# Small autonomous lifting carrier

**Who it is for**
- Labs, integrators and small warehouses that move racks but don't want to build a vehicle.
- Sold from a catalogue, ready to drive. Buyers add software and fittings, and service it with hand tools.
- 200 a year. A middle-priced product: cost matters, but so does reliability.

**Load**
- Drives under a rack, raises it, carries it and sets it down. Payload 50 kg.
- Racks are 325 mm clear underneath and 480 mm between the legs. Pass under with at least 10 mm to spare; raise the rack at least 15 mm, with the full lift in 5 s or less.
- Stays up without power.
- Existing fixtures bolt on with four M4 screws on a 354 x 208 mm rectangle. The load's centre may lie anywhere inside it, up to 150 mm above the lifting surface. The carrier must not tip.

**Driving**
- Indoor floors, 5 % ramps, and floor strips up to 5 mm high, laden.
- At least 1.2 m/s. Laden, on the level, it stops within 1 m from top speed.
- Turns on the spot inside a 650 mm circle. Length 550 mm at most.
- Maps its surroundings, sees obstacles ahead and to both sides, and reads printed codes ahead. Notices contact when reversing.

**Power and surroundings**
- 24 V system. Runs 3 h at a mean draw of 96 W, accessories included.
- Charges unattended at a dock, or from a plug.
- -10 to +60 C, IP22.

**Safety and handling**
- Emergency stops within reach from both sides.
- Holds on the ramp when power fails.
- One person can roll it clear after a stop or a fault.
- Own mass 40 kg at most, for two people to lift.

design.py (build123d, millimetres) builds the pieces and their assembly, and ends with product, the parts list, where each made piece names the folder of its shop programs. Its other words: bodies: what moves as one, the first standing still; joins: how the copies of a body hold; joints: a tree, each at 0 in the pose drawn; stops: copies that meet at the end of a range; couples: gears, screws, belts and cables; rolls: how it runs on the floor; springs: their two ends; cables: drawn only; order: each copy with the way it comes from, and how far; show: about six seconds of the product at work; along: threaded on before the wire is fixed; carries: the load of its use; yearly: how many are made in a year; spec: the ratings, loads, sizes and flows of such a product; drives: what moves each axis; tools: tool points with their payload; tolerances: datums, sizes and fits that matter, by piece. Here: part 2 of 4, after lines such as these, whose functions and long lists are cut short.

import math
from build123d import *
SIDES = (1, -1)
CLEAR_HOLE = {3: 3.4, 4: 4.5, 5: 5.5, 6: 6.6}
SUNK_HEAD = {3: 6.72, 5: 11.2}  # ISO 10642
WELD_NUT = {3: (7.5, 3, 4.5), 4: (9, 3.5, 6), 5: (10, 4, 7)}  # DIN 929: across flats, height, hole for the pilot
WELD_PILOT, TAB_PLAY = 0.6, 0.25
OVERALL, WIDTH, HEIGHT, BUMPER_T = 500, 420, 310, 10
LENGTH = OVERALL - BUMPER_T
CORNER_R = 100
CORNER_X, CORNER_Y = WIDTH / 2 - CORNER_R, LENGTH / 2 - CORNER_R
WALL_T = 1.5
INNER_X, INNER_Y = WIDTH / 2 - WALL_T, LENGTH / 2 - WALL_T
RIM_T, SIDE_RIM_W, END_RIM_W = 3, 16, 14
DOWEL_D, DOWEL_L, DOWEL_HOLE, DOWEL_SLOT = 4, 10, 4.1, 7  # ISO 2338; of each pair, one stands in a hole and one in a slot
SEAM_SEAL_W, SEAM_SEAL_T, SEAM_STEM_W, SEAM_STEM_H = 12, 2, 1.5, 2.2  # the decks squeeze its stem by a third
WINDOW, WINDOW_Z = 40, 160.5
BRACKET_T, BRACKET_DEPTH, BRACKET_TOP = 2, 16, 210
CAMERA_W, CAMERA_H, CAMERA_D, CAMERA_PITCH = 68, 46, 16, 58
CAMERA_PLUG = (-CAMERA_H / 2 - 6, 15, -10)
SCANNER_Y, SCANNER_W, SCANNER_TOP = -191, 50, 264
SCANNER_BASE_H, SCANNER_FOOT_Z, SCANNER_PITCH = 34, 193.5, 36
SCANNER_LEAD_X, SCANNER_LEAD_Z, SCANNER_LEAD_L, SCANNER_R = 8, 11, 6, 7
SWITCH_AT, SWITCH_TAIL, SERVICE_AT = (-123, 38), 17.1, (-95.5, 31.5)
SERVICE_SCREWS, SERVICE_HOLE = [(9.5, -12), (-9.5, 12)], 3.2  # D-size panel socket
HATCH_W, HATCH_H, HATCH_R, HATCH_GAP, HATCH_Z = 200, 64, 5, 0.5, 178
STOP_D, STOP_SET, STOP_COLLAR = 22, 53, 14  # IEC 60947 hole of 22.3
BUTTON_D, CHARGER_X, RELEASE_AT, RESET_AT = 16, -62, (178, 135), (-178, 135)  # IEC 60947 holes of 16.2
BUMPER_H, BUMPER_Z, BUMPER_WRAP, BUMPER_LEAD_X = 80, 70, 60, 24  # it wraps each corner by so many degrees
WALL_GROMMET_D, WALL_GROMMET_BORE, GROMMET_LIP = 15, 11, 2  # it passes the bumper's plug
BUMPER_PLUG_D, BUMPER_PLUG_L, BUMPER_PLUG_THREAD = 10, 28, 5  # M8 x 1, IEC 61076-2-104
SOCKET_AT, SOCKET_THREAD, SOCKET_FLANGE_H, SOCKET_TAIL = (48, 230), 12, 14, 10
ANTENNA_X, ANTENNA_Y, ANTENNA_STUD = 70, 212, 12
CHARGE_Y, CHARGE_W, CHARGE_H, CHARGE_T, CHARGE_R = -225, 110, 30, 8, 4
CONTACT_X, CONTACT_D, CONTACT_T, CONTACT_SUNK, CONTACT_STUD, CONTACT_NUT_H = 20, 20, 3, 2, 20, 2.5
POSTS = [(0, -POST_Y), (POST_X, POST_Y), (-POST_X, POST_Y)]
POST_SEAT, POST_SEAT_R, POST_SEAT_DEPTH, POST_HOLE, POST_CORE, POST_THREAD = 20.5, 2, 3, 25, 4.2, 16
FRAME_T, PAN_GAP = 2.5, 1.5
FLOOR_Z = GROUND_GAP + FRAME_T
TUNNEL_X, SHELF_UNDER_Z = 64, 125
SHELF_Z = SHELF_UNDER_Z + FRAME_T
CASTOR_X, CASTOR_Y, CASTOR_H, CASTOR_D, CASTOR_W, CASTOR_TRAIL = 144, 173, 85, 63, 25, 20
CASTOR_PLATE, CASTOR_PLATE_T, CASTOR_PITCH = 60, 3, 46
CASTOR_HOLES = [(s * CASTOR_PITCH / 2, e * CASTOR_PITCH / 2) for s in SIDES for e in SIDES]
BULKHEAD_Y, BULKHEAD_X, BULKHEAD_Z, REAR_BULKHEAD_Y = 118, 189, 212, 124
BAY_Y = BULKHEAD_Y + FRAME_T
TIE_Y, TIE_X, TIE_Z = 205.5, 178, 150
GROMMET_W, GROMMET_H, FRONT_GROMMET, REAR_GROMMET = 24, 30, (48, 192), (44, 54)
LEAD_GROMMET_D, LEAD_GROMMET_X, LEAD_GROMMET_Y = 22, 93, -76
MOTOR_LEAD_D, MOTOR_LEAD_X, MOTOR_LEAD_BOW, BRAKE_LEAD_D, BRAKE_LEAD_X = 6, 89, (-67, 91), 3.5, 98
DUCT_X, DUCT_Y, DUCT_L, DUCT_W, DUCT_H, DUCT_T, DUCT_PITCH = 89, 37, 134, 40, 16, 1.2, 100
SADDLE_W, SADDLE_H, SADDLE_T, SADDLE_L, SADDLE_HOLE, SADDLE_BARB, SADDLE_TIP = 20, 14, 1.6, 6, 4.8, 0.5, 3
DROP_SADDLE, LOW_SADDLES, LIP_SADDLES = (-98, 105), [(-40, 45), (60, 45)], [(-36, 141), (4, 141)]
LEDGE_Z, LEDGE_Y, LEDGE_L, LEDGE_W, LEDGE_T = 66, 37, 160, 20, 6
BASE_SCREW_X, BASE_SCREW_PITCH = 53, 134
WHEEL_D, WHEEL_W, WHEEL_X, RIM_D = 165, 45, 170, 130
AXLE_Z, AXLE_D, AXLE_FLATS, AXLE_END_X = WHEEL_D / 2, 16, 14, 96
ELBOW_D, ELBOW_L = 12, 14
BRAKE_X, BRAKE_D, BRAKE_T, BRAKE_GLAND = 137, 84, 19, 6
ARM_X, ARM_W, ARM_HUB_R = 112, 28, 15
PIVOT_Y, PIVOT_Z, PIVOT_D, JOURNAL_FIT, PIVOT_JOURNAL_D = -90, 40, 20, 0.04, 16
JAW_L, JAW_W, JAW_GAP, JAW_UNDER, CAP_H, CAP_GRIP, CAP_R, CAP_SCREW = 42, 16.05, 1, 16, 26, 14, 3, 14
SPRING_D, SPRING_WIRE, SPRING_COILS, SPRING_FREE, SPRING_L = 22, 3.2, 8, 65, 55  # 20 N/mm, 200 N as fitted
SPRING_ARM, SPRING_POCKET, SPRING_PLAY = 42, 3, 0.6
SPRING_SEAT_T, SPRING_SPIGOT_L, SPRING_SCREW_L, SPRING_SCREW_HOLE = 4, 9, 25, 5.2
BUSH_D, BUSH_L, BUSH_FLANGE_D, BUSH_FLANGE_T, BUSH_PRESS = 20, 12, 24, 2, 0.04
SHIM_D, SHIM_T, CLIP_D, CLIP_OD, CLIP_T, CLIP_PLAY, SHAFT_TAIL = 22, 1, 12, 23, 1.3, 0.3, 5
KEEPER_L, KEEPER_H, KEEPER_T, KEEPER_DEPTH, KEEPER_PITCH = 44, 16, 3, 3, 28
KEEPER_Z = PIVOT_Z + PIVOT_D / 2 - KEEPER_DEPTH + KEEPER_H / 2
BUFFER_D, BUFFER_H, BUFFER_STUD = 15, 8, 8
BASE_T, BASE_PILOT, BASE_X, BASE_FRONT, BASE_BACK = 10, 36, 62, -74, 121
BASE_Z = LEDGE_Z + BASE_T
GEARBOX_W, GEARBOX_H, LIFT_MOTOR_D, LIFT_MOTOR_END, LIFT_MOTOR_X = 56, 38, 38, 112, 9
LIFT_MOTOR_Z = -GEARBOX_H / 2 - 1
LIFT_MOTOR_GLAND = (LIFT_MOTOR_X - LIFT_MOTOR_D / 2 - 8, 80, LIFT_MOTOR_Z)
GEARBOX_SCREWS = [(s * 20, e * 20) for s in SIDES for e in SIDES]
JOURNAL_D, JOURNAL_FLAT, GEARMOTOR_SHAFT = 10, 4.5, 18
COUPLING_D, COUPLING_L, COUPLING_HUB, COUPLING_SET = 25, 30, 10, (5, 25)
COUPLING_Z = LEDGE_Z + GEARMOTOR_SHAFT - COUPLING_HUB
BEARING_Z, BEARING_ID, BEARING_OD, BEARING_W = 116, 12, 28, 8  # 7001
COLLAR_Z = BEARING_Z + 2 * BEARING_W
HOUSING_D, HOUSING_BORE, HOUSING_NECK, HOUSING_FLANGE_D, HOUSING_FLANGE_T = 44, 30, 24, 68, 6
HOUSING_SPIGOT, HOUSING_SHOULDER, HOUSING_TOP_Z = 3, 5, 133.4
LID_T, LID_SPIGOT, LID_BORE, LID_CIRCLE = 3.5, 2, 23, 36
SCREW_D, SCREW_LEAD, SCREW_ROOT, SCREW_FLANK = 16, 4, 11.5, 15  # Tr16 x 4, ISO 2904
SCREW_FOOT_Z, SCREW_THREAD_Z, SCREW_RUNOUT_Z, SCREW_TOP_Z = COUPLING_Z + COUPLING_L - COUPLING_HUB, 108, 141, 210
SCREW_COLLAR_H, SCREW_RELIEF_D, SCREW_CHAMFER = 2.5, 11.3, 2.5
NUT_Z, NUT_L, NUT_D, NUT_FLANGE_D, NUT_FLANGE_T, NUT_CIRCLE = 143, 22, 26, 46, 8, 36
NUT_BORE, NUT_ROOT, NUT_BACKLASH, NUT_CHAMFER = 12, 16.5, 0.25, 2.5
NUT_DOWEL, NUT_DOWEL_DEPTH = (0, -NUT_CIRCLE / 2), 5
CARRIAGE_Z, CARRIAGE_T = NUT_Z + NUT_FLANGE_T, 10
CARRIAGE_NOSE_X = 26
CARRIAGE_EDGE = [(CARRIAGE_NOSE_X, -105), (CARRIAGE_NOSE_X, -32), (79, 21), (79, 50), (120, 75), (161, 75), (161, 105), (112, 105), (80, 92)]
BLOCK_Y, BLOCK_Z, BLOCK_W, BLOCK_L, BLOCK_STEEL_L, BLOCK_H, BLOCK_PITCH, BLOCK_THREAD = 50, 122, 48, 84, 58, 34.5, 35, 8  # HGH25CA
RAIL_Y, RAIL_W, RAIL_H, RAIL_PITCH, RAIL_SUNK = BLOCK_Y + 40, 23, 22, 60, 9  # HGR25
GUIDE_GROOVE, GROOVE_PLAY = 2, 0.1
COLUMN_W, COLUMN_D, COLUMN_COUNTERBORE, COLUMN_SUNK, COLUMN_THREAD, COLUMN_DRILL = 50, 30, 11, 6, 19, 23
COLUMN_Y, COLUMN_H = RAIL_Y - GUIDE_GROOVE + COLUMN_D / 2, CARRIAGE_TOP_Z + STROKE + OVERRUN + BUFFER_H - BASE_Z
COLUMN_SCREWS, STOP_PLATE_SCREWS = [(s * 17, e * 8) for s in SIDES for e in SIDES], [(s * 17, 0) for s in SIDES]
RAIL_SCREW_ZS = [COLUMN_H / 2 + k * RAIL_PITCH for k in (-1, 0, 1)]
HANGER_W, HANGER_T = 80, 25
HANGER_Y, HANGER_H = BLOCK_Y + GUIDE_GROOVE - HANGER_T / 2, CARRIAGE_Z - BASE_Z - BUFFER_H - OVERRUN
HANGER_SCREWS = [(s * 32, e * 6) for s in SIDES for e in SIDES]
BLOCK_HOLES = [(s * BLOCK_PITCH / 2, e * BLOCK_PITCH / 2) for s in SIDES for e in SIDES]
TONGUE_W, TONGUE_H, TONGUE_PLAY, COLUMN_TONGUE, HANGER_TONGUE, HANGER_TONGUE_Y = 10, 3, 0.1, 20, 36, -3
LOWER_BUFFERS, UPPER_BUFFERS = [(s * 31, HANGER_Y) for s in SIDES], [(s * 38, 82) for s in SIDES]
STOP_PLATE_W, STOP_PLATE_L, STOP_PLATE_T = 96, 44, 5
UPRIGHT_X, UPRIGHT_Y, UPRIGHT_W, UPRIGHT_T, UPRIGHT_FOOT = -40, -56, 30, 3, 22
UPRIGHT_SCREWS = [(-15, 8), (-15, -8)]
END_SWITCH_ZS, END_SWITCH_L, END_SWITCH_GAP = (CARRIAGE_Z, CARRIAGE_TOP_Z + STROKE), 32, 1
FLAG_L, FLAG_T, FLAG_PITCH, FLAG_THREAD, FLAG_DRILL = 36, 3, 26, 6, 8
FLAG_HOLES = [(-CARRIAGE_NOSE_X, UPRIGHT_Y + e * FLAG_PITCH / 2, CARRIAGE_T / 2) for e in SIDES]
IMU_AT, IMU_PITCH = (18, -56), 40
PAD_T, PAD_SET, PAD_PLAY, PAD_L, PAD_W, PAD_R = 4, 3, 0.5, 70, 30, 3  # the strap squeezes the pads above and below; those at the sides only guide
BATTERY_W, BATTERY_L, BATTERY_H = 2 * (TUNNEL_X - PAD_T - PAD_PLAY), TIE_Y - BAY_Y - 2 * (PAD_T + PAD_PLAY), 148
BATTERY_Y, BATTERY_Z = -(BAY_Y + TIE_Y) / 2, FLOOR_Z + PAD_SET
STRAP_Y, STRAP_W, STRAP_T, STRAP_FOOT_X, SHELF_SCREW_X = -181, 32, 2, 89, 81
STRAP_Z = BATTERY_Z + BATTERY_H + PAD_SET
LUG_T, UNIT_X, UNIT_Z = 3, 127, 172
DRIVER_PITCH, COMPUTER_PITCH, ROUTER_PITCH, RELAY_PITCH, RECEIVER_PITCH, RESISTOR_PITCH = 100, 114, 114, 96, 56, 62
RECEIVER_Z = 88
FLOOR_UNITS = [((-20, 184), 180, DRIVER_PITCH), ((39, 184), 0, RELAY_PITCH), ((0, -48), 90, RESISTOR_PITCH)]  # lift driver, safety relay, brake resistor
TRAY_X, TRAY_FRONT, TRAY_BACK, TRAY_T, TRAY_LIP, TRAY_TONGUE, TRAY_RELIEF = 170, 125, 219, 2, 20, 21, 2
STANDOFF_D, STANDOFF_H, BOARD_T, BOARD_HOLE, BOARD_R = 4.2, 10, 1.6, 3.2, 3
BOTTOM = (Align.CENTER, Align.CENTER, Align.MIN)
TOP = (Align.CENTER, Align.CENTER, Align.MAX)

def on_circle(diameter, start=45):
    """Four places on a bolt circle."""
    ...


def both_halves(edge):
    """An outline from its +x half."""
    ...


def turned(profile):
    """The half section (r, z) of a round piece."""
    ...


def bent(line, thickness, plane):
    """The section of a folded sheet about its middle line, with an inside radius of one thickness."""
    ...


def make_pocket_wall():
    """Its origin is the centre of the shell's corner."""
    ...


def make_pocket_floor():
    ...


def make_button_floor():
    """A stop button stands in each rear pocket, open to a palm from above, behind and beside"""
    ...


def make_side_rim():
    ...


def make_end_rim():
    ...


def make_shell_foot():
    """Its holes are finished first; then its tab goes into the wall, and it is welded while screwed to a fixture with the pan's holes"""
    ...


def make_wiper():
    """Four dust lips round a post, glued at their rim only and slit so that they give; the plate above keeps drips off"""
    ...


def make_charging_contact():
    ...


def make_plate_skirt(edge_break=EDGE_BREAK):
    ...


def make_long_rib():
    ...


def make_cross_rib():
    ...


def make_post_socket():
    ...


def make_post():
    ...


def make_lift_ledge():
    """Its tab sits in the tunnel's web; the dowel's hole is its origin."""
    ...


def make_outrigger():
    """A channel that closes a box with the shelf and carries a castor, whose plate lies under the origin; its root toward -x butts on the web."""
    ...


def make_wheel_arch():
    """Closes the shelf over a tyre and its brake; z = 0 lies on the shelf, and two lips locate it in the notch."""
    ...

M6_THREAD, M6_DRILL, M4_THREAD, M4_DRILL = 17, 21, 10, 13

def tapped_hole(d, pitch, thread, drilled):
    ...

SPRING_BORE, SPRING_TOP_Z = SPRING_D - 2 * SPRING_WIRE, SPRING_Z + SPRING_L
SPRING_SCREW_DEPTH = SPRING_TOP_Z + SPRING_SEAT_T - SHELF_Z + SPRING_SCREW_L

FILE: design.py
def make_arm_spring():
    return ring(SPRING_D, SPRING_BORE, SPRING_L)


def make_spring_seat():
    """z = 0 lies on the spring. The arm goes in with its spring free; a screw through the shelf, run home, then presses this seat down."""
    rim, spigot, hole, floor = SPRING_D / 2, (SPRING_BORE - SPRING_PLAY) / 2, SPRING_SCREW_HOLE / 2, SPRING_SEAT_T - SPRING_SCREW_DEPTH
    outside = [(0, -SPRING_SPIGOT_L), (spigot - 1, -SPRING_SPIGOT_L), (spigot, 1 - SPRING_SPIGOT_L), (spigot, 0), (rim, 0), (rim, SPRING_SEAT_T)]
    with BuildPart() as seat:
        revolve(turned([*outside, (hole + 1, SPRING_SEAT_T), (hole, SPRING_SEAT_T - 1), (hole, floor), (0, floor)]), Axis.Z)
    return seat.part


SHOULDER_X, CLIP_GROOVE, KEEPER_SLOT = ARM_X - ARM_W / 2 - BUSH_FLANGE_T, CLIP_T + 0.05, KEEPER_T + 0.2
SHIM_X = ARM_X + ARM_W / 2 + BUSH_FLANGE_T
CLIP_X = SHIM_X + SHIM_T + CLIP_PLAY
SHAFT_END_X, KEEPER_X = CLIP_X + SHAFT_TAIL, TUNNEL_X + FRAME_T
SHAFT_R, JOURNAL_R = (PIVOT_D - JOURNAL_FIT) / 2, (PIVOT_JOURNAL_D - JOURNAL_FIT) / 2


def make_pivot_shaft():
    """One shaft through both webs keeps the two arms, and so the drive wheels, in line; the grooves take DIN 6799 clips."""
    r, groove_end = JOURNAL_R, CLIP_X + CLIP_GROOVE
    end = [(SHAFT_R, SHOULDER_X - 0.5), (SHAFT_R - 0.5, SHOULDER_X), (r, SHOULDER_X), (r, CLIP_X), (CLIP_D / 2, CLIP_X), (CLIP_D / 2, groove_end), (r, groove_end), (r, SHAFT_END_X - 1), (r - 1, SHAFT_END_X), (0, SHAFT_END_X)]
    with BuildPart() as shaft:
        revolve(turned([(r, -z) for r, z in reversed(end)] + end), Axis.Z)
        with Locations((PIVOT_D / 2 - KEEPER_DEPTH, 0, KEEPER_X + KEEPER_T / 2)):
            Box(PIVOT_D, PIVOT_D, KEEPER_SLOT, align=(Align.MIN, Align.CENTER, Align.CENTER), mode=Mode.SUBTRACT)
    return shaft.part


def make_shaft_keeper():
    """Lies in the shaft's slot, and keeps it from turning and sliding."""
    with BuildPart() as keeper:
        with BuildSketch():
            RectangleRounded(KEEPER_H, KEEPER_L, 3)
        extrude(amount=KEEPER_T)
        with GridLocations(0, KEEPER_PITCH, 1, 2):
            Hole(CLEAR_HOLE[4] / 2)
    return keeper.part


def ring(outside, inside, height):
    with BuildPart() as tube:
        Cylinder(outside / 2, height, align=BOTTOM)
        Hole(inside / 2)
    return tube.part


# Lift


def lead_in(diameter, depth):
    """A bore that runs down from z = 0, with a chamfer at its mouth."""
    r = diameter / 2
    with BuildPart() as bore:
        revolve(turned([(0, 0), (r + 0.5, 0), (r, -0.5), (r, -depth), (0, -depth)]), Axis.Z)
    return bore.part


BASE_SCREWS = [(s * BASE_SCREW_X, LEDGE_Y + e * BASE_SCREW_PITCH / 2) for s in SIDES for e in SIDES]
BASE_DOWELS = [(s * BASE_SCREW_X, LEDGE_Y) for s in SIDES]
UPRIGHT_HOLES = [(UPRIGHT_X + x, UPRIGHT_Y + y) for x, y in UPRIGHT_SCREWS]
IMU_HOLES = [(IMU_AT[0] + s * IMU_PITCH / 2, IMU_AT[1]) for s in SIDES]
COLUMN_HOLES = [(x, COLUMN_Y + y) for x, y in COLUMN_SCREWS]
HANGER_HOLES = [(x, HANGER_Y + y) for x, y in HANGER_SCREWS]


def tongue(length, angle, at, play=0):
    """The plan of a tongue that locates and clocks a piece, or of its slot."""
    with BuildSketch() as plan:
        with Locations(at):
            SlotOverall(length + play, TONGUE_W + play, rotation=angle)
    return plan.sketch


def make_lift_base():
    """One bore centres the gearmotor from below and the bearing housing from above; a slot locates the guide's column."""
    with BuildPart() as base:
        with BuildSketch():
            with Locations((0, (BASE_FRONT + BASE_BACK) / 2)):
                RectangleRounded(2 * BASE_X, BASE_BACK - BASE_FRONT, 6)
            add(tongue(COLUMN_TONGUE, 90, (0, COLUMN_Y), TONGUE_PLAY), mode=Mode.SUBTRACT)
            with Locations(BASE_DOWELS[1]):
                SlotOverall(DOWEL_SLOT, DOWEL_HOLE, mode=Mode.SUBTRACT)
        extrude(amount=BASE_T)
        with Locations((0, 0, BASE_T)):
            add(lead_in(BASE_PILOT, BASE_T), mode=Mode.SUBTRACT)
        with Locations(*BASE_SCREWS):
            Hole(CLEAR_HOLE[6] / 2)
        with Locations(*[Location((x, y, 0), (180, 0, 0)) for x, y in COLUMN_HOLES]):  # their heads clear the lift's motor
            CounterBoreHole(CLEAR_HOLE[6] / 2, COLUMN_COUNTERBORE / 2, COLUMN_SUNK)
        with Locations(*GEARBOX_SCREWS):
            Hole(CLEAR_HOLE[5] / 2)
        with Locations(BASE_DOWELS[0]):
            Hole(DOWEL_HOLE / 2)
        with Locations(*UPRIGHT_HOLES, *IMU_HOLES, *LOWER_BUFFERS):
            Hole(4 / 2)
    return base.part


RAIL_THREAD, RAIL_DRILL = 14, 18


def make_guide_column():
    """z = 0 stands on the lift base; the rail lies in the groove toward -y."""
    floor = GUIDE_GROOVE - COLUMN_D / 2
    with BuildPart() as column:
        Box(COLUMN_W, COLUMN_D, COLUMN_H, align=BOTTOM)
        extrude(tongue(COLUMN_TONGUE, 90, (0, 0)), -TONGUE_H)
        with Locations((0, floor)):
            Box(RAIL_W + GROOVE_PLAY, GUIDE_GROOVE, COLUMN_H, align=(Align.CENTER, Align.MAX, Align.MIN), mode=Mode.SUBTRACT)
        with Locations(*[Location((0, floor, z), (90, 0, 0)) for z in RAIL_SCREW_ZS]):
            add(tapped_hole(6, 1, RAIL_THREAD, RAIL_DRILL), mode=Mode.SUBTRACT)
        with Locations(*[Location((x, y, 0), (180, 0, 0)) for x, y in COLUMN_SCREWS]):
            add(tapped_hole(6, 1, COLUMN_THREAD, COLUMN_DRILL), mode=Mode.SUBTRACT)
        with Locations(*[(x, y, COLUMN_H) for x, y in STOP_PLATE_SCREWS]):
            add(tapped_hole(6, 1, M6_THREAD, M6_DRILL), mode=Mode.SUBTRACT)
    return column.part


HANGER_BLOCK_HOLES = [(x, BLOCK_Z - CARRIAGE_Z + z) for x, z in BLOCK_HOLES]


def make_block_hanger():
    """Hangs under the carriage from z = 0 and takes the guide's block in its groove; its foot lands on the lower buffers."""
    with BuildPart() as hanger:
        Box(HANGER_W, HANGER_T, HANGER_H, align=TOP)
        extrude(tongue(HANGER_TONGUE, 0, (0, HANGER_TONGUE_Y)), TONGUE_H)
        with Locations((0, HANGER_T / 2)):
            Box(BLOCK_W + GROOVE_PLAY, GUIDE_GROOVE, HANGER_H, align=(Align.CENTER, Align.MAX, Align.MAX), mode=Mode.SUBTRACT)
        with Locations(*[Location((x, 0, z), (90, 0, 0)) for x, z in HANGER_BLOCK_HOLES]):
            Hole(CLEAR_HOLE[6] / 2)
        with Locations(*HANGER_SCREWS):
            add(tapped_hole(6, 1, M6_THREAD, M6_DRILL), mode=Mode.SUBTRACT)
    return hanger.part


def make_stop_plate():
    """Tops the column: it holds the upper buffers over the carriage, and keeps the block on its rail."""
    with BuildPart() as plate:
        with BuildSketch():
            with Locations((0, COLUMN_Y + (COLUMN_D - STOP_PLATE_L) / 2)):
                RectangleRounded(STOP_PLATE_W, STOP_PLATE_L, 8)
        extrude(amount=STOP_PLATE_T)
        with Locations(*[(x, COLUMN_Y + y) for x, y in STOP_PLATE_SCREWS]):
            Hole(CLEAR_HOLE[6] / 2)
        with Locations(*UPPER_BUFFERS):
            Hole(4 / 2)
    return plate.part


def carriage_outline():
    with BuildSketch() as plan:
        Polygon(*both_halves(CARRIAGE_EDGE), align=None)
        fillet(plan.vertices(), 10)
        with Locations((0, COLUMN_Y)):
            RectangleRounded(COLUMN_W + 4, 2 * (COLUMN_Y - BLOCK_Y + 2), 3, mode=Mode.SUBTRACT)
    return plan.sketch


NUT_SEAT_D = NUT_D + 0.5  # the nut finds its screw, and is tightened last


def make_carriage():
    with BuildPart() as carriage:
        with BuildSketch():
            add(carriage_outline())
            add(tongue(HANGER_TONGUE, 0, (0, HANGER_Y + HANGER_TONGUE_Y), TONGUE_PLAY), mode=Mode.SUBTRACT)
        extrude(amount=CARRIAGE_T)
        Hole(NUT_SEAT_D / 2)
        with BuildSketch(Plane.XY.offset(CARRIAGE_T)):
            with Locations(*POSTS):
                RectangleRounded(POST_SEAT, POST_SEAT, POST_SEAT_R)
        extrude(amount=-POST_SEAT_DEPTH, mode=Mode.SUBTRACT)
        with Locations(*POSTS, *on_circle(NUT_CIRCLE)):
            Hole(CLEAR_HOLE[5] / 2)
        with Locations(*HANGER_HOLES):
            Hole(CLEAR_HOLE[6] / 2)
        with Locations(NUT_DOWEL):
            Hole(CLEAR_HOLE[4] / 2)
        with Locations(*[Location(at, (0, -90, 0)) for at in FLAG_HOLES]):
            add(tapped_hole(3, 0.5, FLAG_THREAD, FLAG_DRILL), mode=Mode.SUBTRACT)
    return carriage.part


def make_switch_flag():
    """The steel target of both end switches, which sense aluminium at only a fraction of their range."""
    with BuildPart() as flag:
        with BuildSketch():
            RectangleRounded(CARRIAGE_T, FLAG_L, 1.5)
        extrude(amount=FLAG_T)
        with GridLocations(0, FLAG_PITCH, 1, 2):
            Hole(CLEAR_HOLE[3] / 2)
    return flag.part


HOUSING_H, HOUSING_SEAT = HOUSING_TOP_Z - BASE_Z, BEARING_Z - BASE_Z
KEY_HOLE_D, KEY_HOLE_Z = 10, COUPLING_Z + COUPLING_SET[1] - BASE_Z
LID_THREAD, LID_DRILL = 8, 10
HOUSING_SPIGOT_D, LID_SPIGOT_D = BASE_PILOT - 0.04, BEARING_OD - 0.1


def make_bearing_housing():
    """z = 0 stands on the lift base; the coupling turns in its lower room."""
    spigot, flange, wall = HOUSING_SPIGOT_D / 2, HOUSING_FLANGE_D / 2, HOUSING_D / 2
    seat, neck, room, ledge = BEARING_OD / 2, HOUSING_NECK / 2, HOUSING_BORE / 2, HOUSING_SEAT - HOUSING_SHOULDER
    outside = [(spigot - 0.5, -HOUSING_SPIGOT), (spigot, 0.5 - HOUSING_SPIGOT), (spigot, 0), (flange, 0), (flange, HOUSING_FLANGE_T), (wall, HOUSING_FLANGE_T), (wall, HOUSING_H)]
    inside = [(seat + 0.5, HOUSING_H), (seat, HOUSING_H - 0.5), (seat, HOUSING_SEAT), (neck, HOUSING_SEAT), (neck, ledge), (room, ledge), (room, -HOUSING_SPIGOT)]
    with BuildPart() as housing:
        revolve(turned(outside + inside), Axis.Z)
        with Locations(*GEARBOX_SCREWS):
            Hole(CLEAR_HOLE[5] / 2)
        with Locations(*[(x, y, HOUSING_H) for x, y in on_circle(LID_CIRCLE, 0)]):
            add(tapped_hole(3, 0.5, LID_THREAD, LID_DRILL), mode=Mode.SUBTRACT)
        with Locations(Location((0, 0, KEY_HOLE_Z), (0, 90, 0))):  # for the key of the coupling's set screw
            Cylinder(KEY_HOLE_D / 2, HOUSING_D, align=BOTTOM, mode=Mode.SUBTRACT)
    return housing.part


def make_bearing_lid():
    """Its spigot, at z = 0, clamps the outer rings; its rim stays clear of the housing."""
    bore, spigot, rim = LID_BORE / 2, LID_SPIGOT_D / 2, HOUSING_D / 2
    with BuildPart() as lid:
        revolve(turned([(bore, 0), (spigot - 0.3, 0), (spigot, 0.3), (spigot, LID_SPIGOT), (rim, LID_SPIGOT), (rim, LID_SPIGOT + LID_T), (bore, LID_SPIGOT + LID_T)]), Axis.Z)
        with Locations(*on_circle(LID_CIRCLE, 0)):
            Hole(CLEAR_HOLE[3] / 2)
    return lid.part


PITCH_R = SCREW_D / 2 - SCREW_LEAD / 4


def groove_width(r, backlash=0):
    """Width of a trapezoidal groove at its root, r from the axis."""
    return SCREW_LEAD / 2 + backlash - 2 * abs(r - PITCH_R) * math.tan(math.radians(SCREW_FLANK))


def groove_turn(root, mouth, backlash=0):
    """One right-handed turn of the groove, which starts on +x at z = 0."""
    narrow = groove_width(root, backlash) / 2
    wide = narrow + abs(mouth - root) * math.tan(math.radians(SCREW_FLANK))
    with BuildPart() as groove:
        with BuildLine() as path:
            Helix(SCREW_LEAD, SCREW_LEAD, PITCH_R)
        sweep(turned([(root, -narrow), (mouth, -wide), (mouth, wide), (root, narrow)]), path.line, is_frenet=True)
    return groove.part


def screw_profile():
    """From the foot up: coupling journal, M12 x 1 for the locknut, bearing seat, collar, run-out, and the thread, chamfered past its root at both ends."""
    journal, seat, crest, relief = JOURNAL_D / 2 - 0.01, BEARING_ID / 2, SCREW_D / 2, SCREW_RELIEF_D / 2
    collar = COLLAR_Z + SCREW_COLLAR_H
    rows = [(journal - 0.5, SCREW_FOOT_Z), (journal, SCREW_FOOT_Z + 0.5), (journal, SCREW_THREAD_Z), (seat - 0.7, SCREW_THREAD_Z), (seat, SCREW_THREAD_Z + 0.7), (seat, COLLAR_Z)]
    rows += [(crest, COLLAR_Z), (crest, collar), (relief, collar), (relief, SCREW_RUNOUT_Z), (crest, SCREW_RUNOUT_Z + crest - relief)]
    rows += [(crest, SCREW_TOP_Z - SCREW_CHAMFER), (crest - SCREW_CHAMFER, SCREW_TOP_Z)]
    return [(r, z - COLLAR_Z) for r, z in rows]


SCREW_FLAT_L = 12


def make_lift_screw():
    """z = 0 is the collar that stands on the bearings; the groove crosses +x at whole leads from there."""
    rows, turn = screw_profile(), groove_turn(SCREW_ROOT / 2, SCREW_D / 2 + 0.3)
    with BuildPart() as screw:
        revolve(turned([(0, rows[0][1]), *rows, (0, rows[-1][1])]), Axis.Z)
        for k in range(1, int(rows[-1][1] / SCREW_LEAD) + 1):
            with Locations((0, 0, k * SCREW_LEAD)):
                add(turn, mode=Mode.SUBTRACT, clean=False)
        with Locations((JOURNAL_FLAT, 0, rows[0][1])):
            Box(JOURNAL_D, JOURNAL_D, SCREW_FLAT_L, align=(Align.MIN, Align.CENTER, Align.MIN), mode=Mode.SUBTRACT)
    return screw.part


NUT_PHASE = (COLLAR_Z + SCREW_LEAD / 2 - NUT_Z) % SCREW_LEAD


def make_lift_nut():
    """Both ends are countersunk past the thread's root, so that it starts without a feather edge."""
    bore, mouth, body, flange = NUT_BORE / 2, NUT_BORE / 2 + NUT_CHAMFER, NUT_D / 2, NUT_FLANGE_D / 2
    inside = [(mouth, NUT_L), (bore, NUT_L - NUT_CHAMFER), (bore, NUT_CHAMFER), (mouth, 0)]
    turn = groove_turn(NUT_ROOT / 2, bore - 0.3, NUT_BACKLASH)
    with BuildPart() as nut:
        revolve(turned([(flange, 0), (flange, NUT_FLANGE_T), (body, NUT_FLANGE_T), (body, NUT_L - 1), (body - 1, NUT_L), *inside]), Axis.Z)
        for k in range(-2, int(NUT_L / SCREW_LEAD) + 1):
            with Locations((0, 0, NUT_PHASE + k * SCREW_LEAD)):
                add(turn, mode=Mode.SUBTRACT, clean=False)
        with Locations(*on_circle(NUT_CIRCLE)):
            Hole(5 / 2)
        with Locations(NUT_DOWEL):
            Hole(DOWEL_D / 2)
    return nut.part


def make_switch_upright():
    """Carries both end switches; x = 0 is the face toward the carriage."""
    t, high = UPRIGHT_T, END_SWITCH_ZS[1] + 10 - BASE_Z
    with BuildPart() as upright:
        extrude(bent([(-UPRIGHT_FOOT, t / 2), (-t / 2, t / 2), (-t / 2, high)], t, Plane.XZ), UPRIGHT_W / 2, both=True)
        with Locations(*UPRIGHT_SCREWS):
            Hole(CLEAR_HOLE[4] / 2)
        with BuildSketch(Plane.YZ):
            with Locations(*[(0, z - BASE_Z) for z in END_SWITCH_ZS]):
                SlotOverall(12, 8.4, rotation=90)
        extrude(amount=-t, mode=Mode.SUBTRACT)
    return upright.part


# Bought units


def make_hub_stator():
    """Axle along z, outboard up, with the wheel's middle at z = 0; its lead leaves by an elbow toward +y"""
    end, shoulder = AXLE_END_X - WHEEL_X, ARM_X + ARM_W / 2 - WHEEL_X
    with BuildPart() as stator:
        revolve(turned([(0, end), (AXLE_D / 2, end), (AXLE_D / 2, shoulder), (11, shoulder), (11, -20), (17.5, -20), (17.5, -12), (55, -12), (55, 12), (17.5, 12), (17.5, 19), (0, 19)]), Axis.Z)
        with Locations(*[(s * (AXLE_FLATS + AXLE_D) / 2, 0, end) for s in SIDES]):
            Box(AXLE_D, AXLE_D, shoulder - end, align=BOTTOM, mode=Mode.SUBTRACT)
        with Locations((0, 0, end)):
            Cylinder(ELBOW_D / 2, AXLE_END_X - MOTOR_LEAD_X + ELBOW_D / 2, align=TOP)
        with Locations(Location((0, 0, MOTOR_LEAD_X - WHEEL_X), (-90, 0, 0))):
            Cylinder(ELBOW_D / 2 - 1, ELBOW_L, align=BOTTOM)
        with PolarLocations(47, 27):
            Box(18, 3, 24, mode=Mode.SUBTRACT)
    return stator.part


def make_wheel_brake():
    """The hub motor's brake, on the axle beside the hub: springs apply it, and its coil lifts it."""
    with BuildPart() as brake:
        Cylinder(BRAKE_D / 2, BRAKE_T)
        chamfer(brake.edges().filter_by(GeomType.CIRCLE), 1)
        with Locations(Location((0, 0, 0), (0, 90, 0))):
            Cylinder(4, BRAKE_D / 2 + BRAKE_GLAND, align=BOTTOM)
        Hole(11)
    return brake.part


def make_hub_rotor():
    r, half = RIM_D / 2, WHEEL_W / 2 - 1
    with BuildPart() as rotor:
        revolve(turned([(11.2, -half - 1), (24, -half - 1), (30, 2 - half), (54, 2 - half), (56, -half), (r, -half), (r, half), (56, half), (54, half - 2), (30, half - 2), (24, half + 1), (0, half + 1),
                        (0, 19.2), (17.55, 19.2), (17.55, 15), (55.6, 15), (55.6, -15), (17.55, -15), (17.55, -20.2), (11.2, -20.2)]), Axis.Z)
        with Locations((0, 0, half)), PolarLocations(60.5, 6):
            Cylinder(3, 1, align=BOTTOM)
    return rotor.part


def make_tyre():
    with BuildPart() as tyre:
        with BuildSketch(Plane.XZ) as half:
            with Locations((RIM_D / 2, 0)):
                Rectangle((WHEEL_D - RIM_D) / 2, WHEEL_W, align=(Align.MIN, Align.CENTER))
            fillet(half.vertices().group_by(Axis.X)[-1], 7)
            with Locations((WHEEL_D / 2, 7), (WHEEL_D / 2, -7)):
                Rectangle(4, 2.5, mode=Mode.SUBTRACT)
        revolve(axis=Axis.Z)
    return tyre.part


CASTOR_AXLE = CASTOR_D / 2 - CASTOR_H


def make_castor_plate():
    with BuildPart() as plate:
        with BuildSketch():
            RectangleRounded(CASTOR_PLATE, CASTOR_PLATE, 5)
        extrude(amount=-CASTOR_PLATE_T)
        revolve(turned([(0, 0), (18, 0), (18, -7), (5, -7), (5, -10.2), (8, -10.2), (8, -12.5), (0, -12.5)]), Axis.Z)
        with Locations(*CASTOR_HOLES):
            Hole(CLEAR_HOLE[5] / 2)
    return plate.part


def make_castor_fork():
    with BuildPart() as fork:
        with BuildSketch(Plane.YZ):
            Polygon((CASTOR_TRAIL - 7, CASTOR_AXLE), (CASTOR_TRAIL + 7, CASTOR_AXLE), (16, -10), (-16, -10), align=None)
            with Locations((CASTOR_TRAIL, CASTOR_AXLE)):
                Circle(7)
        extrude(amount=CASTOR_W / 2 + 3, both=True)
        Box(CASTOR_W + 0.6, 80, 2 * CASTOR_H, mode=Mode.SUBTRACT)
        revolve(turned([(5.05, -7.1), (22.5, -7.1), (22.5, -10.1), (5.05, -10.1)]), Axis.Z)
        with Locations((0, CASTOR_TRAIL, CASTOR_AXLE)):
            Cylinder(4, CASTOR_W + 10, rotation=(0, 90, 0))
    return fork.part


def make_castor_wheel():
    with BuildPart() as wheel:
        Cylinder(CASTOR_D / 2, CASTOR_W)
        fillet(wheel.edges().filter_by(GeomType.CIRCLE), 6)
        Hole(4.03)
    return wheel.part


def make_gearmotor():
    """Worm gearbox under z = 0, its motor and encoder toward +y."""
    with BuildPart() as unit:
        with BuildSketch():
            with Locations((0, 6)):
                RectangleRounded(GEARBOX_W, GEARBOX_W + 12, 6)
        extrude(amount=-GEARBOX_H)
        Cylinder(BASE_PILOT / 2 - 0.03, 2, align=BOTTOM)
        with Locations(Location((LIFT_MOTOR_X, 40, LIFT_MOTOR_Z), (-90, 0, 0))):
            Cylinder(LIFT_MOTOR_D / 2, LIFT_MOTOR_END - 54, align=BOTTOM)
            Cylinder(LIFT_MOTOR_D / 2 - 3, LIFT_MOTOR_END - 40, align=BOTTOM)
        with Locations(LIFT_MOTOR_GLAND):
            Box(LIFT_MOTOR_D / 2, 14, 12, align=(Align.MIN, Align.CENTER, Align.CENTER))
        with Locations((0, 0, 2)):
            Cylinder(JOURNAL_D / 2 + 0.03, 30, align=TOP, mode=Mode.SUBTRACT)
        with Locations((0, 0, -10)):
            Cylinder(15.2, 10.4, mode=Mode.SUBTRACT)
        with Locations(*GEARBOX_SCREWS):
            Hole(5 / 2, 14)
    return unit.part


def make_gearmotor_shaft():
    with BuildPart() as shaft:
        with Locations((0, 0, -27)):
            Cylinder(JOURNAL_D / 2, 27 + GEARMOTOR_SHAFT, align=BOTTOM)
        with Locations((0, 0, -10)):
            Cylinder(15, 10)
        with Locations((JOURNAL_FLAT, 0, 5)):
            Box(JOURNAL_D, JOURNAL_D, 14, align=(Align.MIN, Align.CENTER, Align.MIN), mode=Mode.SUBTRACT)
    return shaft.part


def make_coupling():
    """Each shaft ends with its hub, 10 from the other; the spider lies between them."""
    with BuildPart() as coupling:
        Cylinder(COUPLING_D / 2, COUPLING_L, align=BOTTOM)
        with Locations((0, 0, COUPLING_L / 2)), PolarLocations(COUPLING_D / 2, 4, 45):
            Box(2, 4, 8, mode=Mode.SUBTRACT)
        with Locations((0, 0, 0), (0, 0, COUPLING_L)):
            Hole(JOURNAL_D / 2, COUPLING_HUB + 1)
        with Locations(*[Location((0, 0, z), (0, 90, 0)) for z in COUPLING_SET]):
            Cylinder(4 / 2, COUPLING_D, align=BOTTOM, mode=Mode.SUBTRACT)
    return coupling.part


def make_bearing_inner():
    return ring(17.1, BEARING_ID, BEARING_W)


def make_bearing_outer():
    with BuildPart() as outer:
        w, r = BEARING_W, BEARING_OD / 2
        revolve(turned([(8.6, 0.5), (11.3, 0.5), (11.3, 0), (r - 0.3, 0), (r, 0.3), (r, w - 0.3), (r - 0.3, w), (11.3, w), (11.3, w - 0.5), (8.6, w - 0.5)]), Axis.Z)
    return outer.part


def rail_section(play=0):
    """The rail across its length: its foot is y = 0, its head lies toward -y."""
    foot, waist = RAIL_W / 2 + play, RAIL_W / 2 - 3 + play
    with BuildSketch() as section:
        Polygon(*both_halves([(foot, 0), (foot, -7 - play), (waist, -10 - play), (waist, play - 13), (foot, play - 16), (foot, -RAIL_H - play)]), align=None)
    return section.sketch


def make_guide_rail():
    with BuildPart() as rail:
        extrude(rail_section(), COLUMN_H, dir=(0, 0, 1))
        with Locations(*[Location((0, -RAIL_H, z), (90, 0, 0)) for z in RAIL_SCREW_ZS]):
            CounterBoreHole(7 / 2, 11 / 2, RAIL_SUNK)
    return rail.part


def make_guide_block():
    """A steel body between two end caps; its origin is on the rail's foot, and its balls are left off"""
    face = BLOCK_Y - RAIL_Y
    with BuildPart() as block:
        with Locations((0, face + BLOCK_H / 2)):
            Box(BLOCK_W, BLOCK_H, BLOCK_STEEL_L)
            Box(BLOCK_W - 1, BLOCK_H - 1, BLOCK_L)
        extrude(rail_section(0.02), BLOCK_L, both=True, mode=Mode.SUBTRACT)
        with Locations(*[Location((x, face, z), (90, 0, 0)) for x, z in BLOCK_HOLES]):
            Hole(6 / 2, BLOCK_THREAD)
    return block.part


def make_pivot_bush():
    with BuildPart() as bush:
        Cylinder((BUSH_D + BUSH_PRESS) / 2, BUSH_L, align=TOP)
        Cylinder(BUSH_FLANGE_D / 2, BUSH_FLANGE_T, align=BOTTOM)
        Hole(PIVOT_JOURNAL_D / 2 + 0.01)
    return bush.part

def make_buffer():
    """Rubber on an M4 stud."""
    with BuildPart() as buffer:
        Cylinder(BUFFER_D / 2, BUFFER_H, align=BOTTOM)
        Cylinder(4 / 2, BUFFER_STUD, align=TOP)
    return buffer.part


def make_end_switch():
    """M8 barrel; its sensing face is z = 0."""
    with BuildPart() as switch:
        Cylinder(4, END_SWITCH_L, align=TOP)
    return switch.part


def make_grommet():
    with BuildPart() as grommet:
        with BuildSketch():
            SlotOverall(GROMMET_H + 5, GROMMET_W + 5, rotation=90)
        extrude(amount=FRAME_T / 2 + 2, both=True)
        with BuildSketch():
            SlotOverall(GROMMET_H + 6, GROMMET_W + 6, rotation=90)
            SlotOverall(GROMMET_H, GROMMET_W, rotation=90, mode=Mode.SUBTRACT)
        extrude(amount=FRAME_T / 2, both=True, mode=Mode.SUBTRACT)
        with BuildSketch():
            SlotOverall(GROMMET_H - 3, GROMMET_W - 3, rotation=90)
        extrude(amount=FRAME_T + 2, both=True, mode=Mode.SUBTRACT)
    return grommet.part


def round_grommet(hole, sheet):
    """Solid, with its groove's middle at z = 0; its lower lip is tapered to go in."""
    neck, lip, half = hole / 2, hole / 2 + GROMMET_LIP, sheet / 2
    with BuildPart() as grommet:
        revolve(turned([(0, -half - GROMMET_LIP), (neck, -half - GROMMET_LIP), (lip, -half - 0.5), (lip, -half), (neck, -half), (neck, half), (lip, half), (lip, half + GROMMET_LIP), (0, half + GROMMET_LIP)]), Axis.Z)
    return grommet.part


def make_lead_grommet():
    """It grips a hub motor's and a brake's lead; the slits that they are laid in through are left off"""
    with BuildPart() as grommet:
        add(round_grommet(LEAD_GROMMET_D, FRAME_T))
        for x, d in ((MOTOR_LEAD_X, MOTOR_LEAD_D), (BRAKE_LEAD_X, BRAKE_LEAD_D)):
            with Locations((x - LEAD_GROMMET_X, 0)):
                Hole(d / 2)
    return grommet.part


def make_wall_grommet():
    with BuildPart() as grommet:
        add(round_grommet(WALL_GROMMET_D, WALL_T))
        Hole(WALL_GROMMET_BORE / 2)
    return grommet.part


def make_duct():
    """Along y; its lid clips over the walls' set-in tops, and the beads that hold it are left off"""
    w, t, top = DUCT_W / 2, DUCT_T, DUCT_H - DUCT_T
    wall = [(w, 0), (w, top - 3), (w - t, top - 3), (w - t, top), (w - 2 * t, top), (w - 2 * t, top - 3 - t), (w - t, top - 3 - t), (w - t, t)]
    with BuildPart() as duct:
        with BuildSketch(Plane.XZ):
            Polygon(*both_halves(wall), align=None)
        extrude(amount=DUCT_L / 2, both=True)
        with GridLocations(0, DUCT_PITCH, 1, 2):
            Hole(CLEAR_HOLE[3] / 2)
    return duct.part


def make_duct_lid():
    with BuildPart() as lid:
        Box(DUCT_W, DUCT_L, DUCT_T + 3, align=TOP)
        with Locations((0, 0, -DUCT_T)):
            Box(DUCT_W - 2 * DUCT_T, DUCT_L, 3, align=TOP, mode=Mode.SUBTRACT)
    return lid.part


def make_saddle():
    """Stands on z = 0 with its window along y; a split arrow holds it in the sheet."""
    stem, grip = SADDLE_HOLE / 2 - 0.1, FRAME_T + 0.1
    with BuildPart() as saddle:
        with BuildSketch(Plane.XZ):
            with Locations((0, SADDLE_H / 2 + SADDLE_T)):
                RectangleRounded(SADDLE_W + 2 * SADDLE_T, SADDLE_H + 2 * SADDLE_T, 1 + SADDLE_T)
                RectangleRounded(SADDLE_W, SADDLE_H, 1, mode=Mode.SUBTRACT)
            with Locations((0, SADDLE_H + 1.5 * SADDLE_T)):  # the leads are pressed in between two springy ends
                Rectangle(0.6, 2 * SADDLE_T, mode=Mode.SUBTRACT)
        extrude(amount=SADDLE_L / 2, both=True)
        revolve(turned([(0, 0), (stem, 0), (stem, -grip), (SADDLE_HOLE / 2 + SADDLE_BARB, -grip), (stem - 0.7, -grip - SADDLE_TIP), (0, -grip - SADDLE_TIP)]), Axis.Z)
        Box(2 * SADDLE_BARB + 0.8, SADDLE_L, grip + SADDLE_TIP, align=TOP, mode=Mode.SUBTRACT)
    return saddle.part


def make_seam_seal():
    """Its wings lie under both decks, from rim to rim."""
    with BuildPart() as seal:
        with BuildSketch(Plane.YZ):
            Rectangle(SEAM_SEAL_W, SEAM_SEAL_T, align=(Align.CENTER, Align.MAX))
            Rectangle(SEAM_STEM_W, SEAM_STEM_H, align=(Align.CENTER, Align.MIN))
        extrude(amount=INNER_X - SIDE_RIM_W, both=True)
    return seal.part


BATTERY_PLUG = (42, BATTERY_L / 2 - 6, BATTERY_H + 12)


def make_battery():
    """With a handle and a plug on its lid."""
    with BuildPart() as battery:
        with BuildSketch():
            RectangleRounded(BATTERY_W, BATTERY_L, 6)
        extrude(amount=BATTERY_H)
        with BuildSketch(Plane.XY.offset(BATTERY_H - 30)):
            Rectangle(BATTERY_W, BATTERY_L)
            RectangleRounded(BATTERY_W - 2, BATTERY_L - 2, 5, mode=Mode.SUBTRACT)
        extrude(amount=1.5, mode=Mode.SUBTRACT)
        with Locations((0, 6, BATTERY_H)):
            Box(64, 10, 12, align=BOTTOM)
            Box(58, 10, 10, align=BOTTOM, mode=Mode.SUBTRACT)
        with Locations((*BATTERY_PLUG[:2], BATTERY_H)):
            Box(17, 16, 17, align=(Align.CENTER, Align.MAX, Align.MIN))
    return battery.part


PLUG_H = 8


def cased_unit(width, pitch, height, plugs, fins=0, length=None, feet=False, screw=3):
    """A case on a plate with a screw lug at each end, and its keyed plugs (x, y, width, length) on top."""
    with BuildPart() as unit:
        with BuildSketch():
            RectangleRounded(width, pitch + 8, 3)
        extrude(amount=LUG_T)
        with BuildSketch():
            RectangleRounded(width, length or pitch - 12, 2)
        extrude(amount=height)
        if feet:  # it stands on its lugs alone
            Box(width, pitch - 8, LUG_T / 2, align=BOTTOM, mode=Mode.SUBTRACT)
        if fins:
            with Locations((width / 2 - 2 - 2.5 * fins, 0, height)), GridLocations(5, 0, fins, 1):
                Box(3, pitch, 16, mode=Mode.SUBTRACT)
        for x, y, across, along in plugs.values():
            with Locations((x, y, height)):
                Box(across, along, PLUG_H, align=BOTTOM)
                with Locations((across / 2, 0, 0)):
                    Box(2, 3, PLUG_H - 2, align=BOTTOM)
        with GridLocations(0, pitch, 1, 2):
            Hole(CLEAR_HOLE[screw] / 2)
    return unit.part


DRIVER_H, COMPUTER_H, ROUTER_H, RELAY_H, RECEIVER_H, IMU_H, RESISTOR_H = 27, 42, 24, 26, 18, 14, 16
DRIVER_PLUGS = {"motor": (-29, -29, 12, 24), "power": (-29, -4, 10, 14), "bus in": (-29, 18, 8, 11), "bus out": (-29, 34, 8, 11),
                "resistor": (-10, -29, 8, 11), "torque off in": (-10, 8, 8, 11), "torque off out": (-10, 28, 8, 11)}
COMPUTER_PLUGS = {"power": (-28, -32, 9, 10), "serial": (-28, -12, 10, 22), "service": (-28, 12, 13, 15), "router": (-28, 34, 13, 15), "camera": (-10, 38, 7, 14)}
ROUTER_PLUGS = {"power": (22, -24, 9, 10), "antenna": (-14, -14, 8, 8), "computer": (22, 22, 13, 15), "scanner": (-4, 22, 13, 15)}
RELAY_PLUGS = {"supply": (8, 30, 9, 16), "left stop": (8, 4, 9, 16), "right stop": (-9, 30, 9, 16), "reset": (-9, 4, 9, 12), "bumper": (0, -24, 9, 12)}
RECEIVER_PLUGS = {"signal": (-12, -10, 8, 12), "antenna": (12, -8, 8, 8)}
IMU_PLUGS = {"signal": (0, 0, 7, 12)}
RESISTOR_PLUGS = {"power": (0, -18, 8, 11)}


def make_motor_driver():
    return cased_unit(76, DRIVER_PITCH, DRIVER_H, DRIVER_PLUGS, 7)


def make_computer():
    return cased_unit(76, COMPUTER_PITCH, COMPUTER_H, COMPUTER_PLUGS, 7, feet=True)


def make_router():
    return cased_unit(72, ROUTER_PITCH, ROUTER_H, ROUTER_PLUGS, length=76, feet=True)


def make_safety_relay():
    return cased_unit(38, RELAY_PITCH, RELAY_H, RELAY_PLUGS)


def make_receiver():
    return cased_unit(46, RECEIVER_PITCH, RECEIVER_H, RECEIVER_PLUGS)


def make_brake_resistor():
    return cased_unit(29, RESISTOR_PITCH, RESISTOR_H, RESISTOR_PLUGS)


def make_inertial_unit():
    return cased_unit(26, IMU_PITCH, IMU_H, IMU_PLUGS, screw=4)


def make_scanner():
    with BuildPart() as base:
        with BuildSketch():
            RectangleRounded(SCANNER_W, SCANNER_W, SCANNER_R)
        extrude(amount=SCANNER_BASE_H)
        with GridLocations(SCANNER_PITCH, SCANNER_PITCH, 2, 2):
            Hole(3 / 2, 7)
        with Locations(*[Location((s * SCANNER_LEAD_X, SCANNER_W / 2, SCANNER_LEAD_Z), (-90, 0, 0)) for s in SIDES]):
            Cylinder(4.5, SCANNER_LEAD_L, align=BOTTOM)
    return base.part


def make_scanner_hood():
    """The blue optical hood: a square foot with four screw pockets, and two tapers."""
    high = SCANNER_TOP - SCANNER_FOOT_Z - SCANNER_BASE_H
    with BuildPart() as hood:
        with BuildSketch():
            RectangleRounded(SCANNER_W, SCANNER_W, SCANNER_R)
        extrude(amount=4)
        fillet(hood.edges().group_by(Axis.Z)[-1], 1)
        with Locations((0, 0, 4)), GridLocations(41, 41, 2, 2):
            Cylinder(2.4, 2, align=TOP, mode=Mode.SUBTRACT)
        revolve(turned([(0, 0), (22.8, 0), (22.8, 4), (21, 23), (20.2, high - 0.5), (19.7, high), (0, high)]), Axis.Z)
    return hood.part


def make_camera():
    """Its face is z = 0; the lens looks along +z."""
    with BuildPart() as camera:
        Box(CAMERA_W, CAMERA_H, LUG_T, align=TOP)
        Box(CAMERA_H, CAMERA_H, CAMERA_D, align=TOP)
        Box(22, 22, 3, align=BOTTOM)
        revolve(turned([(0, 0), (8, 0), (8, 8), (7, 8), (7, 11), (6, 11), (6, 15), (4.8, 15), (4.8, 13), (0, 13)]), Axis.Z)
        with Locations(CAMERA_PLUG):
            Box(8, 12, 7, align=(Align.MIN, Align.CENTER, Align.CENTER))
        with GridLocations(CAMERA_PITCH, 0, 2, 1):
            Hole(CLEAR_HOLE[3] / 2)
    return camera.part


def make_camera_lens():
    with BuildPart() as lens:
        with Locations((0, 0, -5)):
            Sphere(7.5)
        Cylinder(4.8, 3, align=BOTTOM, mode=Mode.INTERSECT)
    return lens.part


def make_rocker_switch():
    with BuildPart() as switch:
        Box(19, 12.7, 11, align=TOP)
        Box(7.8, 4.8, SWITCH_TAIL, align=TOP)
        Box(21, 15, 2, align=BOTTOM)
        with BuildSketch(Plane.XZ):
            Polygon((-8.3, 2), (8.3, 2), (8.3, 5), (0, 3.2), (-8.3, 3), align=None)
        extrude(amount=5, both=True)
    return switch.part


SERVICE_T, SERVICE_L = 2, 24


def make_service_socket():
    with BuildPart() as socket:
        with BuildSketch():
            RectangleRounded(26, 31, 3.5)
        extrude(amount=SERVICE_T)
        Cylinder(11.8, SERVICE_L, align=TOP)
        with Locations((0, 0, SERVICE_T)):
            Box(12, 9, 14, align=TOP, mode=Mode.SUBTRACT)
        with Locations(*SERVICE_SCREWS):
            Hole(CLEAR_HOLE[3] / 2)
    return socket.part


def panel_body(thread, tail, flange, flange_h):
    """A fitting that goes through a panel at z = 0, with a nut behind."""
    with BuildPart() as body:
        Cylinder(thread / 2, tail, align=TOP)
        Cylinder(flange / 2, flange_h, align=BOTTOM)
        chamfer(body.edges().group_by(Axis.Z)[-1], min(flange_h / 3, 3))
    return body.part


STOP_TAIL, BUTTON_TAIL, RELEASE_TAIL, ANTENNA_TAIL = 28, 20, 30, 10


def make_stop_button():
    return panel_body(STOP_D, STOP_TAIL, 30, STOP_COLLAR)


def make_stop_mushroom():
    with BuildPart() as head:
        revolve(turned([(0, 0), (9, 0), (9, 6), (19, 8), (19, 13), (14, 17), (0, 18)]), Axis.Z)
    return head.part


def make_reset_button():
    return panel_body(BUTTON_D, BUTTON_TAIL, 19, 2)


def make_release_button():
    """Lifts both wheel brakes for as long as it is held, so that the robot can be pushed"""
    return panel_body(BUTTON_D, RELEASE_TAIL, 19, 2)


def make_bumper_socket():
    with BuildPart() as socket:
        add(panel_body(SOCKET_THREAD, SOCKET_TAIL, 15, SOCKET_FLANGE_H))
        with Locations((0, 0, SOCKET_FLANGE_H)):
            Hole(8 / 2, BUMPER_PLUG_THREAD + 2)
    return socket.part


def make_bumper_plug():
    """z = 0 is the shoulder of its coupling screw; its pins and key are left off"""
    return panel_body(8, BUMPER_PLUG_THREAD, BUMPER_PLUG_D, BUMPER_PLUG_L)


def make_charger_socket():
    with BuildPart() as socket:
        add(panel_body(BUTTON_D, BUTTON_TAIL, 19, 2))
        with Locations((0, 0, 2)):
            Cylinder(6, 10, align=TOP, mode=Mode.SUBTRACT)
    return socket.part


def make_antenna():
    return panel_body(ANTENNA_STUD, ANTENNA_TAIL, 32, 16)


def make_bumper():
    """Across the rear wall and round both corners, from toe height to over 100"""
    reach = CORNER_R + 2 * BUMPER_T
    end = (CORNER_X + reach * math.sin(math.radians(BUMPER_WRAP)), CORNER_Y + reach * math.cos(math.radians(BUMPER_WRAP)))
    with BuildPart() as strip:
        with BuildSketch():
            RectangleRounded(WIDTH + 2 * BUMPER_T, LENGTH + 2 * BUMPER_T, CORNER_R + BUMPER_T)
            RectangleRounded(WIDTH, LENGTH, CORNER_R, mode=Mode.SUBTRACT)
            Polygon(*both_halves([(CORNER_X, CORNER_Y), end, (end[0], CORNER_Y + reach)]), align=None, mode=Mode.INTERSECT)
        extrude(amount=BUMPER_H / 2, both=True)
        with Locations(Location((BUMPER_LEAD_X, LENGTH / 2, 0), (-90, 0, 0))):  # room for the wall's grommet
            Cylinder(WALL_GROMMET_D / 2 + GROMMET_LIP + 1, GROMMET_LIP, align=BOTTOM, mode=Mode.SUBTRACT)
    return strip.part


LUG_RING_T, LUG_REACH, LUG_BARREL = 0.8, 16, 4.5


def make_ring_lug():
    with BuildPart() as lug:
        Cylinder(5, LUG_RING_T, align=BOTTOM)
        Box(5, LUG_REACH, LUG_RING_T, align=(Align.CENTER, Align.MIN, Align.MIN))
        with Locations((0, LUG_REACH, 0)):
            Box(5, 8, LUG_BARREL, align=(Align.CENTER, Align.MAX, Align.MIN))
        Hole(5.3 / 2)
    return lug.part


# Standard parts


def key_socket(across, depth):
    with BuildPart() as socket:
        with BuildSketch():
            RegularPolygon(across / 2, 6, major_radius=False)
        extrude(amount=-depth)
    return socket.part


def headed_screw(d, length, head, key, depth):
    with BuildPart() as screw:
        revolve(turned([(0, -length), (0.4 * d, -length), (d / 2, 0.1 * d - length), *head, (0, head[-1][1])]), Axis.Z)
        with Locations((0, 0, head[-1][1])):
            add(key_socket(key, depth), mode=Mode.SUBTRACT)
    return screw.part


def make_cap_screw(d, length):
    """ISO 4762"""
    head, key = {3: (5.5, 2.5), 4: (7, 3), 5: (8.5, 4), 6: (10, 5)}[d]
    return headed_screw(d, length, [(d / 2, 0), (head / 2, 0), (head / 2, 0.9 * d), (0.45 * head, d)], key, 0.55 * d)


def make_button_screw(d, length):
    """ISO 7380"""
    r, high, key = 0.95 * d if d < 6 else 5.25, 0.55 * d, {3: 2, 4: 2.5, 5: 3, 6: 4}[d]
    return headed_screw(d, length, [(d / 2, 0), (r, 0), (r, 0.15 * high), (0.9 * r, 0.4 * high), (0.45 * r, high)], key, 0.6 * high)


def make_sunk_screw(d, length):
    """ISO 10642"""
    r = SUNK_HEAD[d] / 2
    return headed_screw(d, length, [(d / 2, d / 2 - r), (r, 0)], {3: 2, 5: 3}[d], 0.44 * d)


def make_set_screw(d, length):
    """ISO 4026"""
    return headed_screw(d, length, [(d / 2, 0)], d / 2, d / 2)


def make_nut(d, across, high, collar=0):
    with BuildPart() as nut:
        with BuildSketch():
            RegularPolygon(across / 2, 6, major_radius=False)
        extrude(amount=high)
        if collar:
            Cylinder(0.46 * across, high + collar, align=BOTTOM)
        Hole(d / 2)
    return nut.part


def make_weld_nut(d):
    """DIN 929"""
    across, high, pilot = WELD_NUT[d]
    with BuildPart() as nut:
        add(make_nut(d, across, high))
        Cylinder(pilot / 2 - 0.05, WELD_PILOT, align=TOP)
        Hole(d / 2)
    return nut.part


def make_clip():
    """DIN 6799"""
    with BuildPart() as clip:
        add(ring(CLIP_OD, CLIP_D, CLIP_T))
        Box(CLIP_OD, 0.85 * CLIP_D, 2 * CLIP_T, align=(Align.MIN, Align.CENTER, Align.CENTER), mode=Mode.SUBTRACT)
    return clip.part


def make_dowel():
    """ISO 2338"""
    with BuildPart() as dowel:
        Cylinder(DOWEL_D / 2, DOWEL_L, align=BOTTOM)
        chamfer(dowel.edges().filter_by(GeomType.CIRCLE), 0.1 * DOWEL_D)
    return dowel.part


def make_insert():
    with BuildPart() as insert:
        Cylinder(2, 4, align=TOP)
        Hole(3 / 2)
    return insert.part


def make_standoff():
    return ring(STANDOFF_D, 3, STANDOFF_H)


# Places

UP, DOWN, LEFT, RIGHT, FORE, AFT = (0, 0, 1), (0, 0, -1), (1, 0, 0), (-1, 0, 0), (0, -1, 0), (0, 1, 0)


def facing(at, way, x_dir=None):
    """The place that turns a piece's +z toward way."""
    x_dir = x_dir or {UP: LEFT, DOWN: LEFT, FORE: LEFT, AFT: RIGHT, LEFT: UP, RIGHT: UP}[way]
    return Plane(at, x_dir=x_dir, z_dir=way).location


def corner(s, e, z):
    return Location((s * CORNER_X, e * CORNER_Y, z), {(1, 1): 0, (-1, 1): 90, (-1, -1): 180, (1, -1): 270}[s, e])


LEFT_DRIVER, RIGHT_DRIVER = (facing((s * UNIT_X, -BULKHEAD_Y, UNIT_Z), AFT, DOWN) for s in SIDES)
ROUTER, COMPUTER = (facing((s * UNIT_X, -BAY_Y, UNIT_Z), FORE, UP) for s in SIDES)
LIFT_DRIVER, RELAY, RESISTOR = (Location((*at, FLOOR_Z), angle) for at, angle, _ in FLOOR_UNITS)
RECEIVER = facing((0, REAR_BULKHEAD_Y + FRAME_T, RECEIVER_Z), AFT, LEFT)
IMU, LIFT_MOTOR = Location((*IMU_AT, BASE_Z), 90), Location((0, 0, LEDGE_Z))
UNITS = [(LEFT_DRIVER, DRIVER_PITCH), (RIGHT_DRIVER, DRIVER_PITCH), (RECEIVER, RECEIVER_PITCH), (COMPUTER, COMPUTER_PITCH), (ROUTER, ROUTER_PITCH),
         (LIFT_DRIVER, DRIVER_PITCH), (RELAY, RELAY_PITCH), (RESISTOR, RESISTOR_PITCH)]
CAMERA, HATCH = facing((0, BRACKET_DEPTH - INNER_Y, WINDOW_Z), FORE), facing((0, INNER_Y, HATCH_Z), AFT)
GROMMETS = [facing((s * FRONT_GROMMET[0], -BULKHEAD_Y - FRAME_T / 2, FRONT_GROMMET[1]), FORE, UP) for s in SIDES]
GROMMETS += [facing((s * REAR_GROMMET[0], REAR_BULKHEAD_Y + FRAME_T / 2, REAR_GROMMET[1]), FORE, UP) for s in SIDES]
DUCTS = [(s * DUCT_X, DUCT_Y) for s in SIDES]
SADDLES = [facing((s * TUNNEL_X, *DROP_SADDLE), (-s, 0, 0), AFT) for s in SIDES] + [facing((TUNNEL_X, y, z), RIGHT) for y, z in LOW_SADDLES]
SADDLES += [facing((x, TRAY_BACK, z), AFT) for x, z in LIP_SADDLES]
SOCKET_Z = SHELF_Z + TRAY_T
CHARGING = facing((0, CHARGE_Y, FLOOR_Z), DOWN)
LUG_Z = FLOOR_Z + CHARGE_T + CONTACT_NUT_H  # each lug is clamped between two nuts, not against the acetal
HUBS = [facing((s * WHEEL_X, 0, AXLE_Z), (s, 0, 0), (0, 0, s)) for s in SIDES]
PIVOTS = [(s * ARM_X, PIVOT_Y, PIVOT_Z) for s in SIDES]
KEEPER = facing((KEEPER_X, PIVOT_Y, KEEPER_Z), LEFT)
CAP_TOP_Z, COLUMN_TOP_Z = AXLE_Z + JAW_GAP + CAP_H, BASE_Z + COLUMN_H
STOPS = [(s * (CORNER_X + STOP_SET), CORNER_Y + STOP_SET) for s in SIDES]
FLAG = facing((-CARRIAGE_NOSE_X, UPRIGHT_Y, CARRIAGE_Z + CARRIAGE_T / 2), RIGHT)
SWITCH_FACE_X = -CARRIAGE_NOSE_X - FLAG_T - END_SWITCH_GAP
PAD_Z = 48
PADS = [facing((s * TUNNEL_X, BATTERY_Y, PAD_Z), (-s, 0, 0), AFT) for s in SIDES] + [facing((0, -TIE_Y, PAD_Z), AFT), facing((0, -BAY_Y, PAD_Z), FORE)]
PADS += [Location((s * PAD_L / 2, BATTERY_Y, FLOOR_Z), 90) for s in SIDES] + [facing((0, STRAP_Y, STRAP_Z), DOWN)]
PAD_HOSTS = ["Base pan-1", "Base pan-1", "End tie-1", "Front bulkhead-1", "Base pan-1", "Base pan-1", "Battery strap-1"]

if __name__ == "__main__":
    ledge, outrigger, arch, foot, skirt = make_lift_ledge(), make_outrigger(), make_wheel_arch(), make_shell_foot(), make_plate_skirt()
    pocket_wall, pocket_floor, button_floor = make_pocket_wall(), make_pocket_floor(), make_button_floor()
    side_rim, end_rim, wiper, contact, lug = make_side_rim(), make_end_rim(), make_wiper(), make_charging_contact(), make_ring_lug()
    long_rib, cross_rib, socket, post = make_long_rib(), make_cross_rib(), make_post_socket(), make_post()
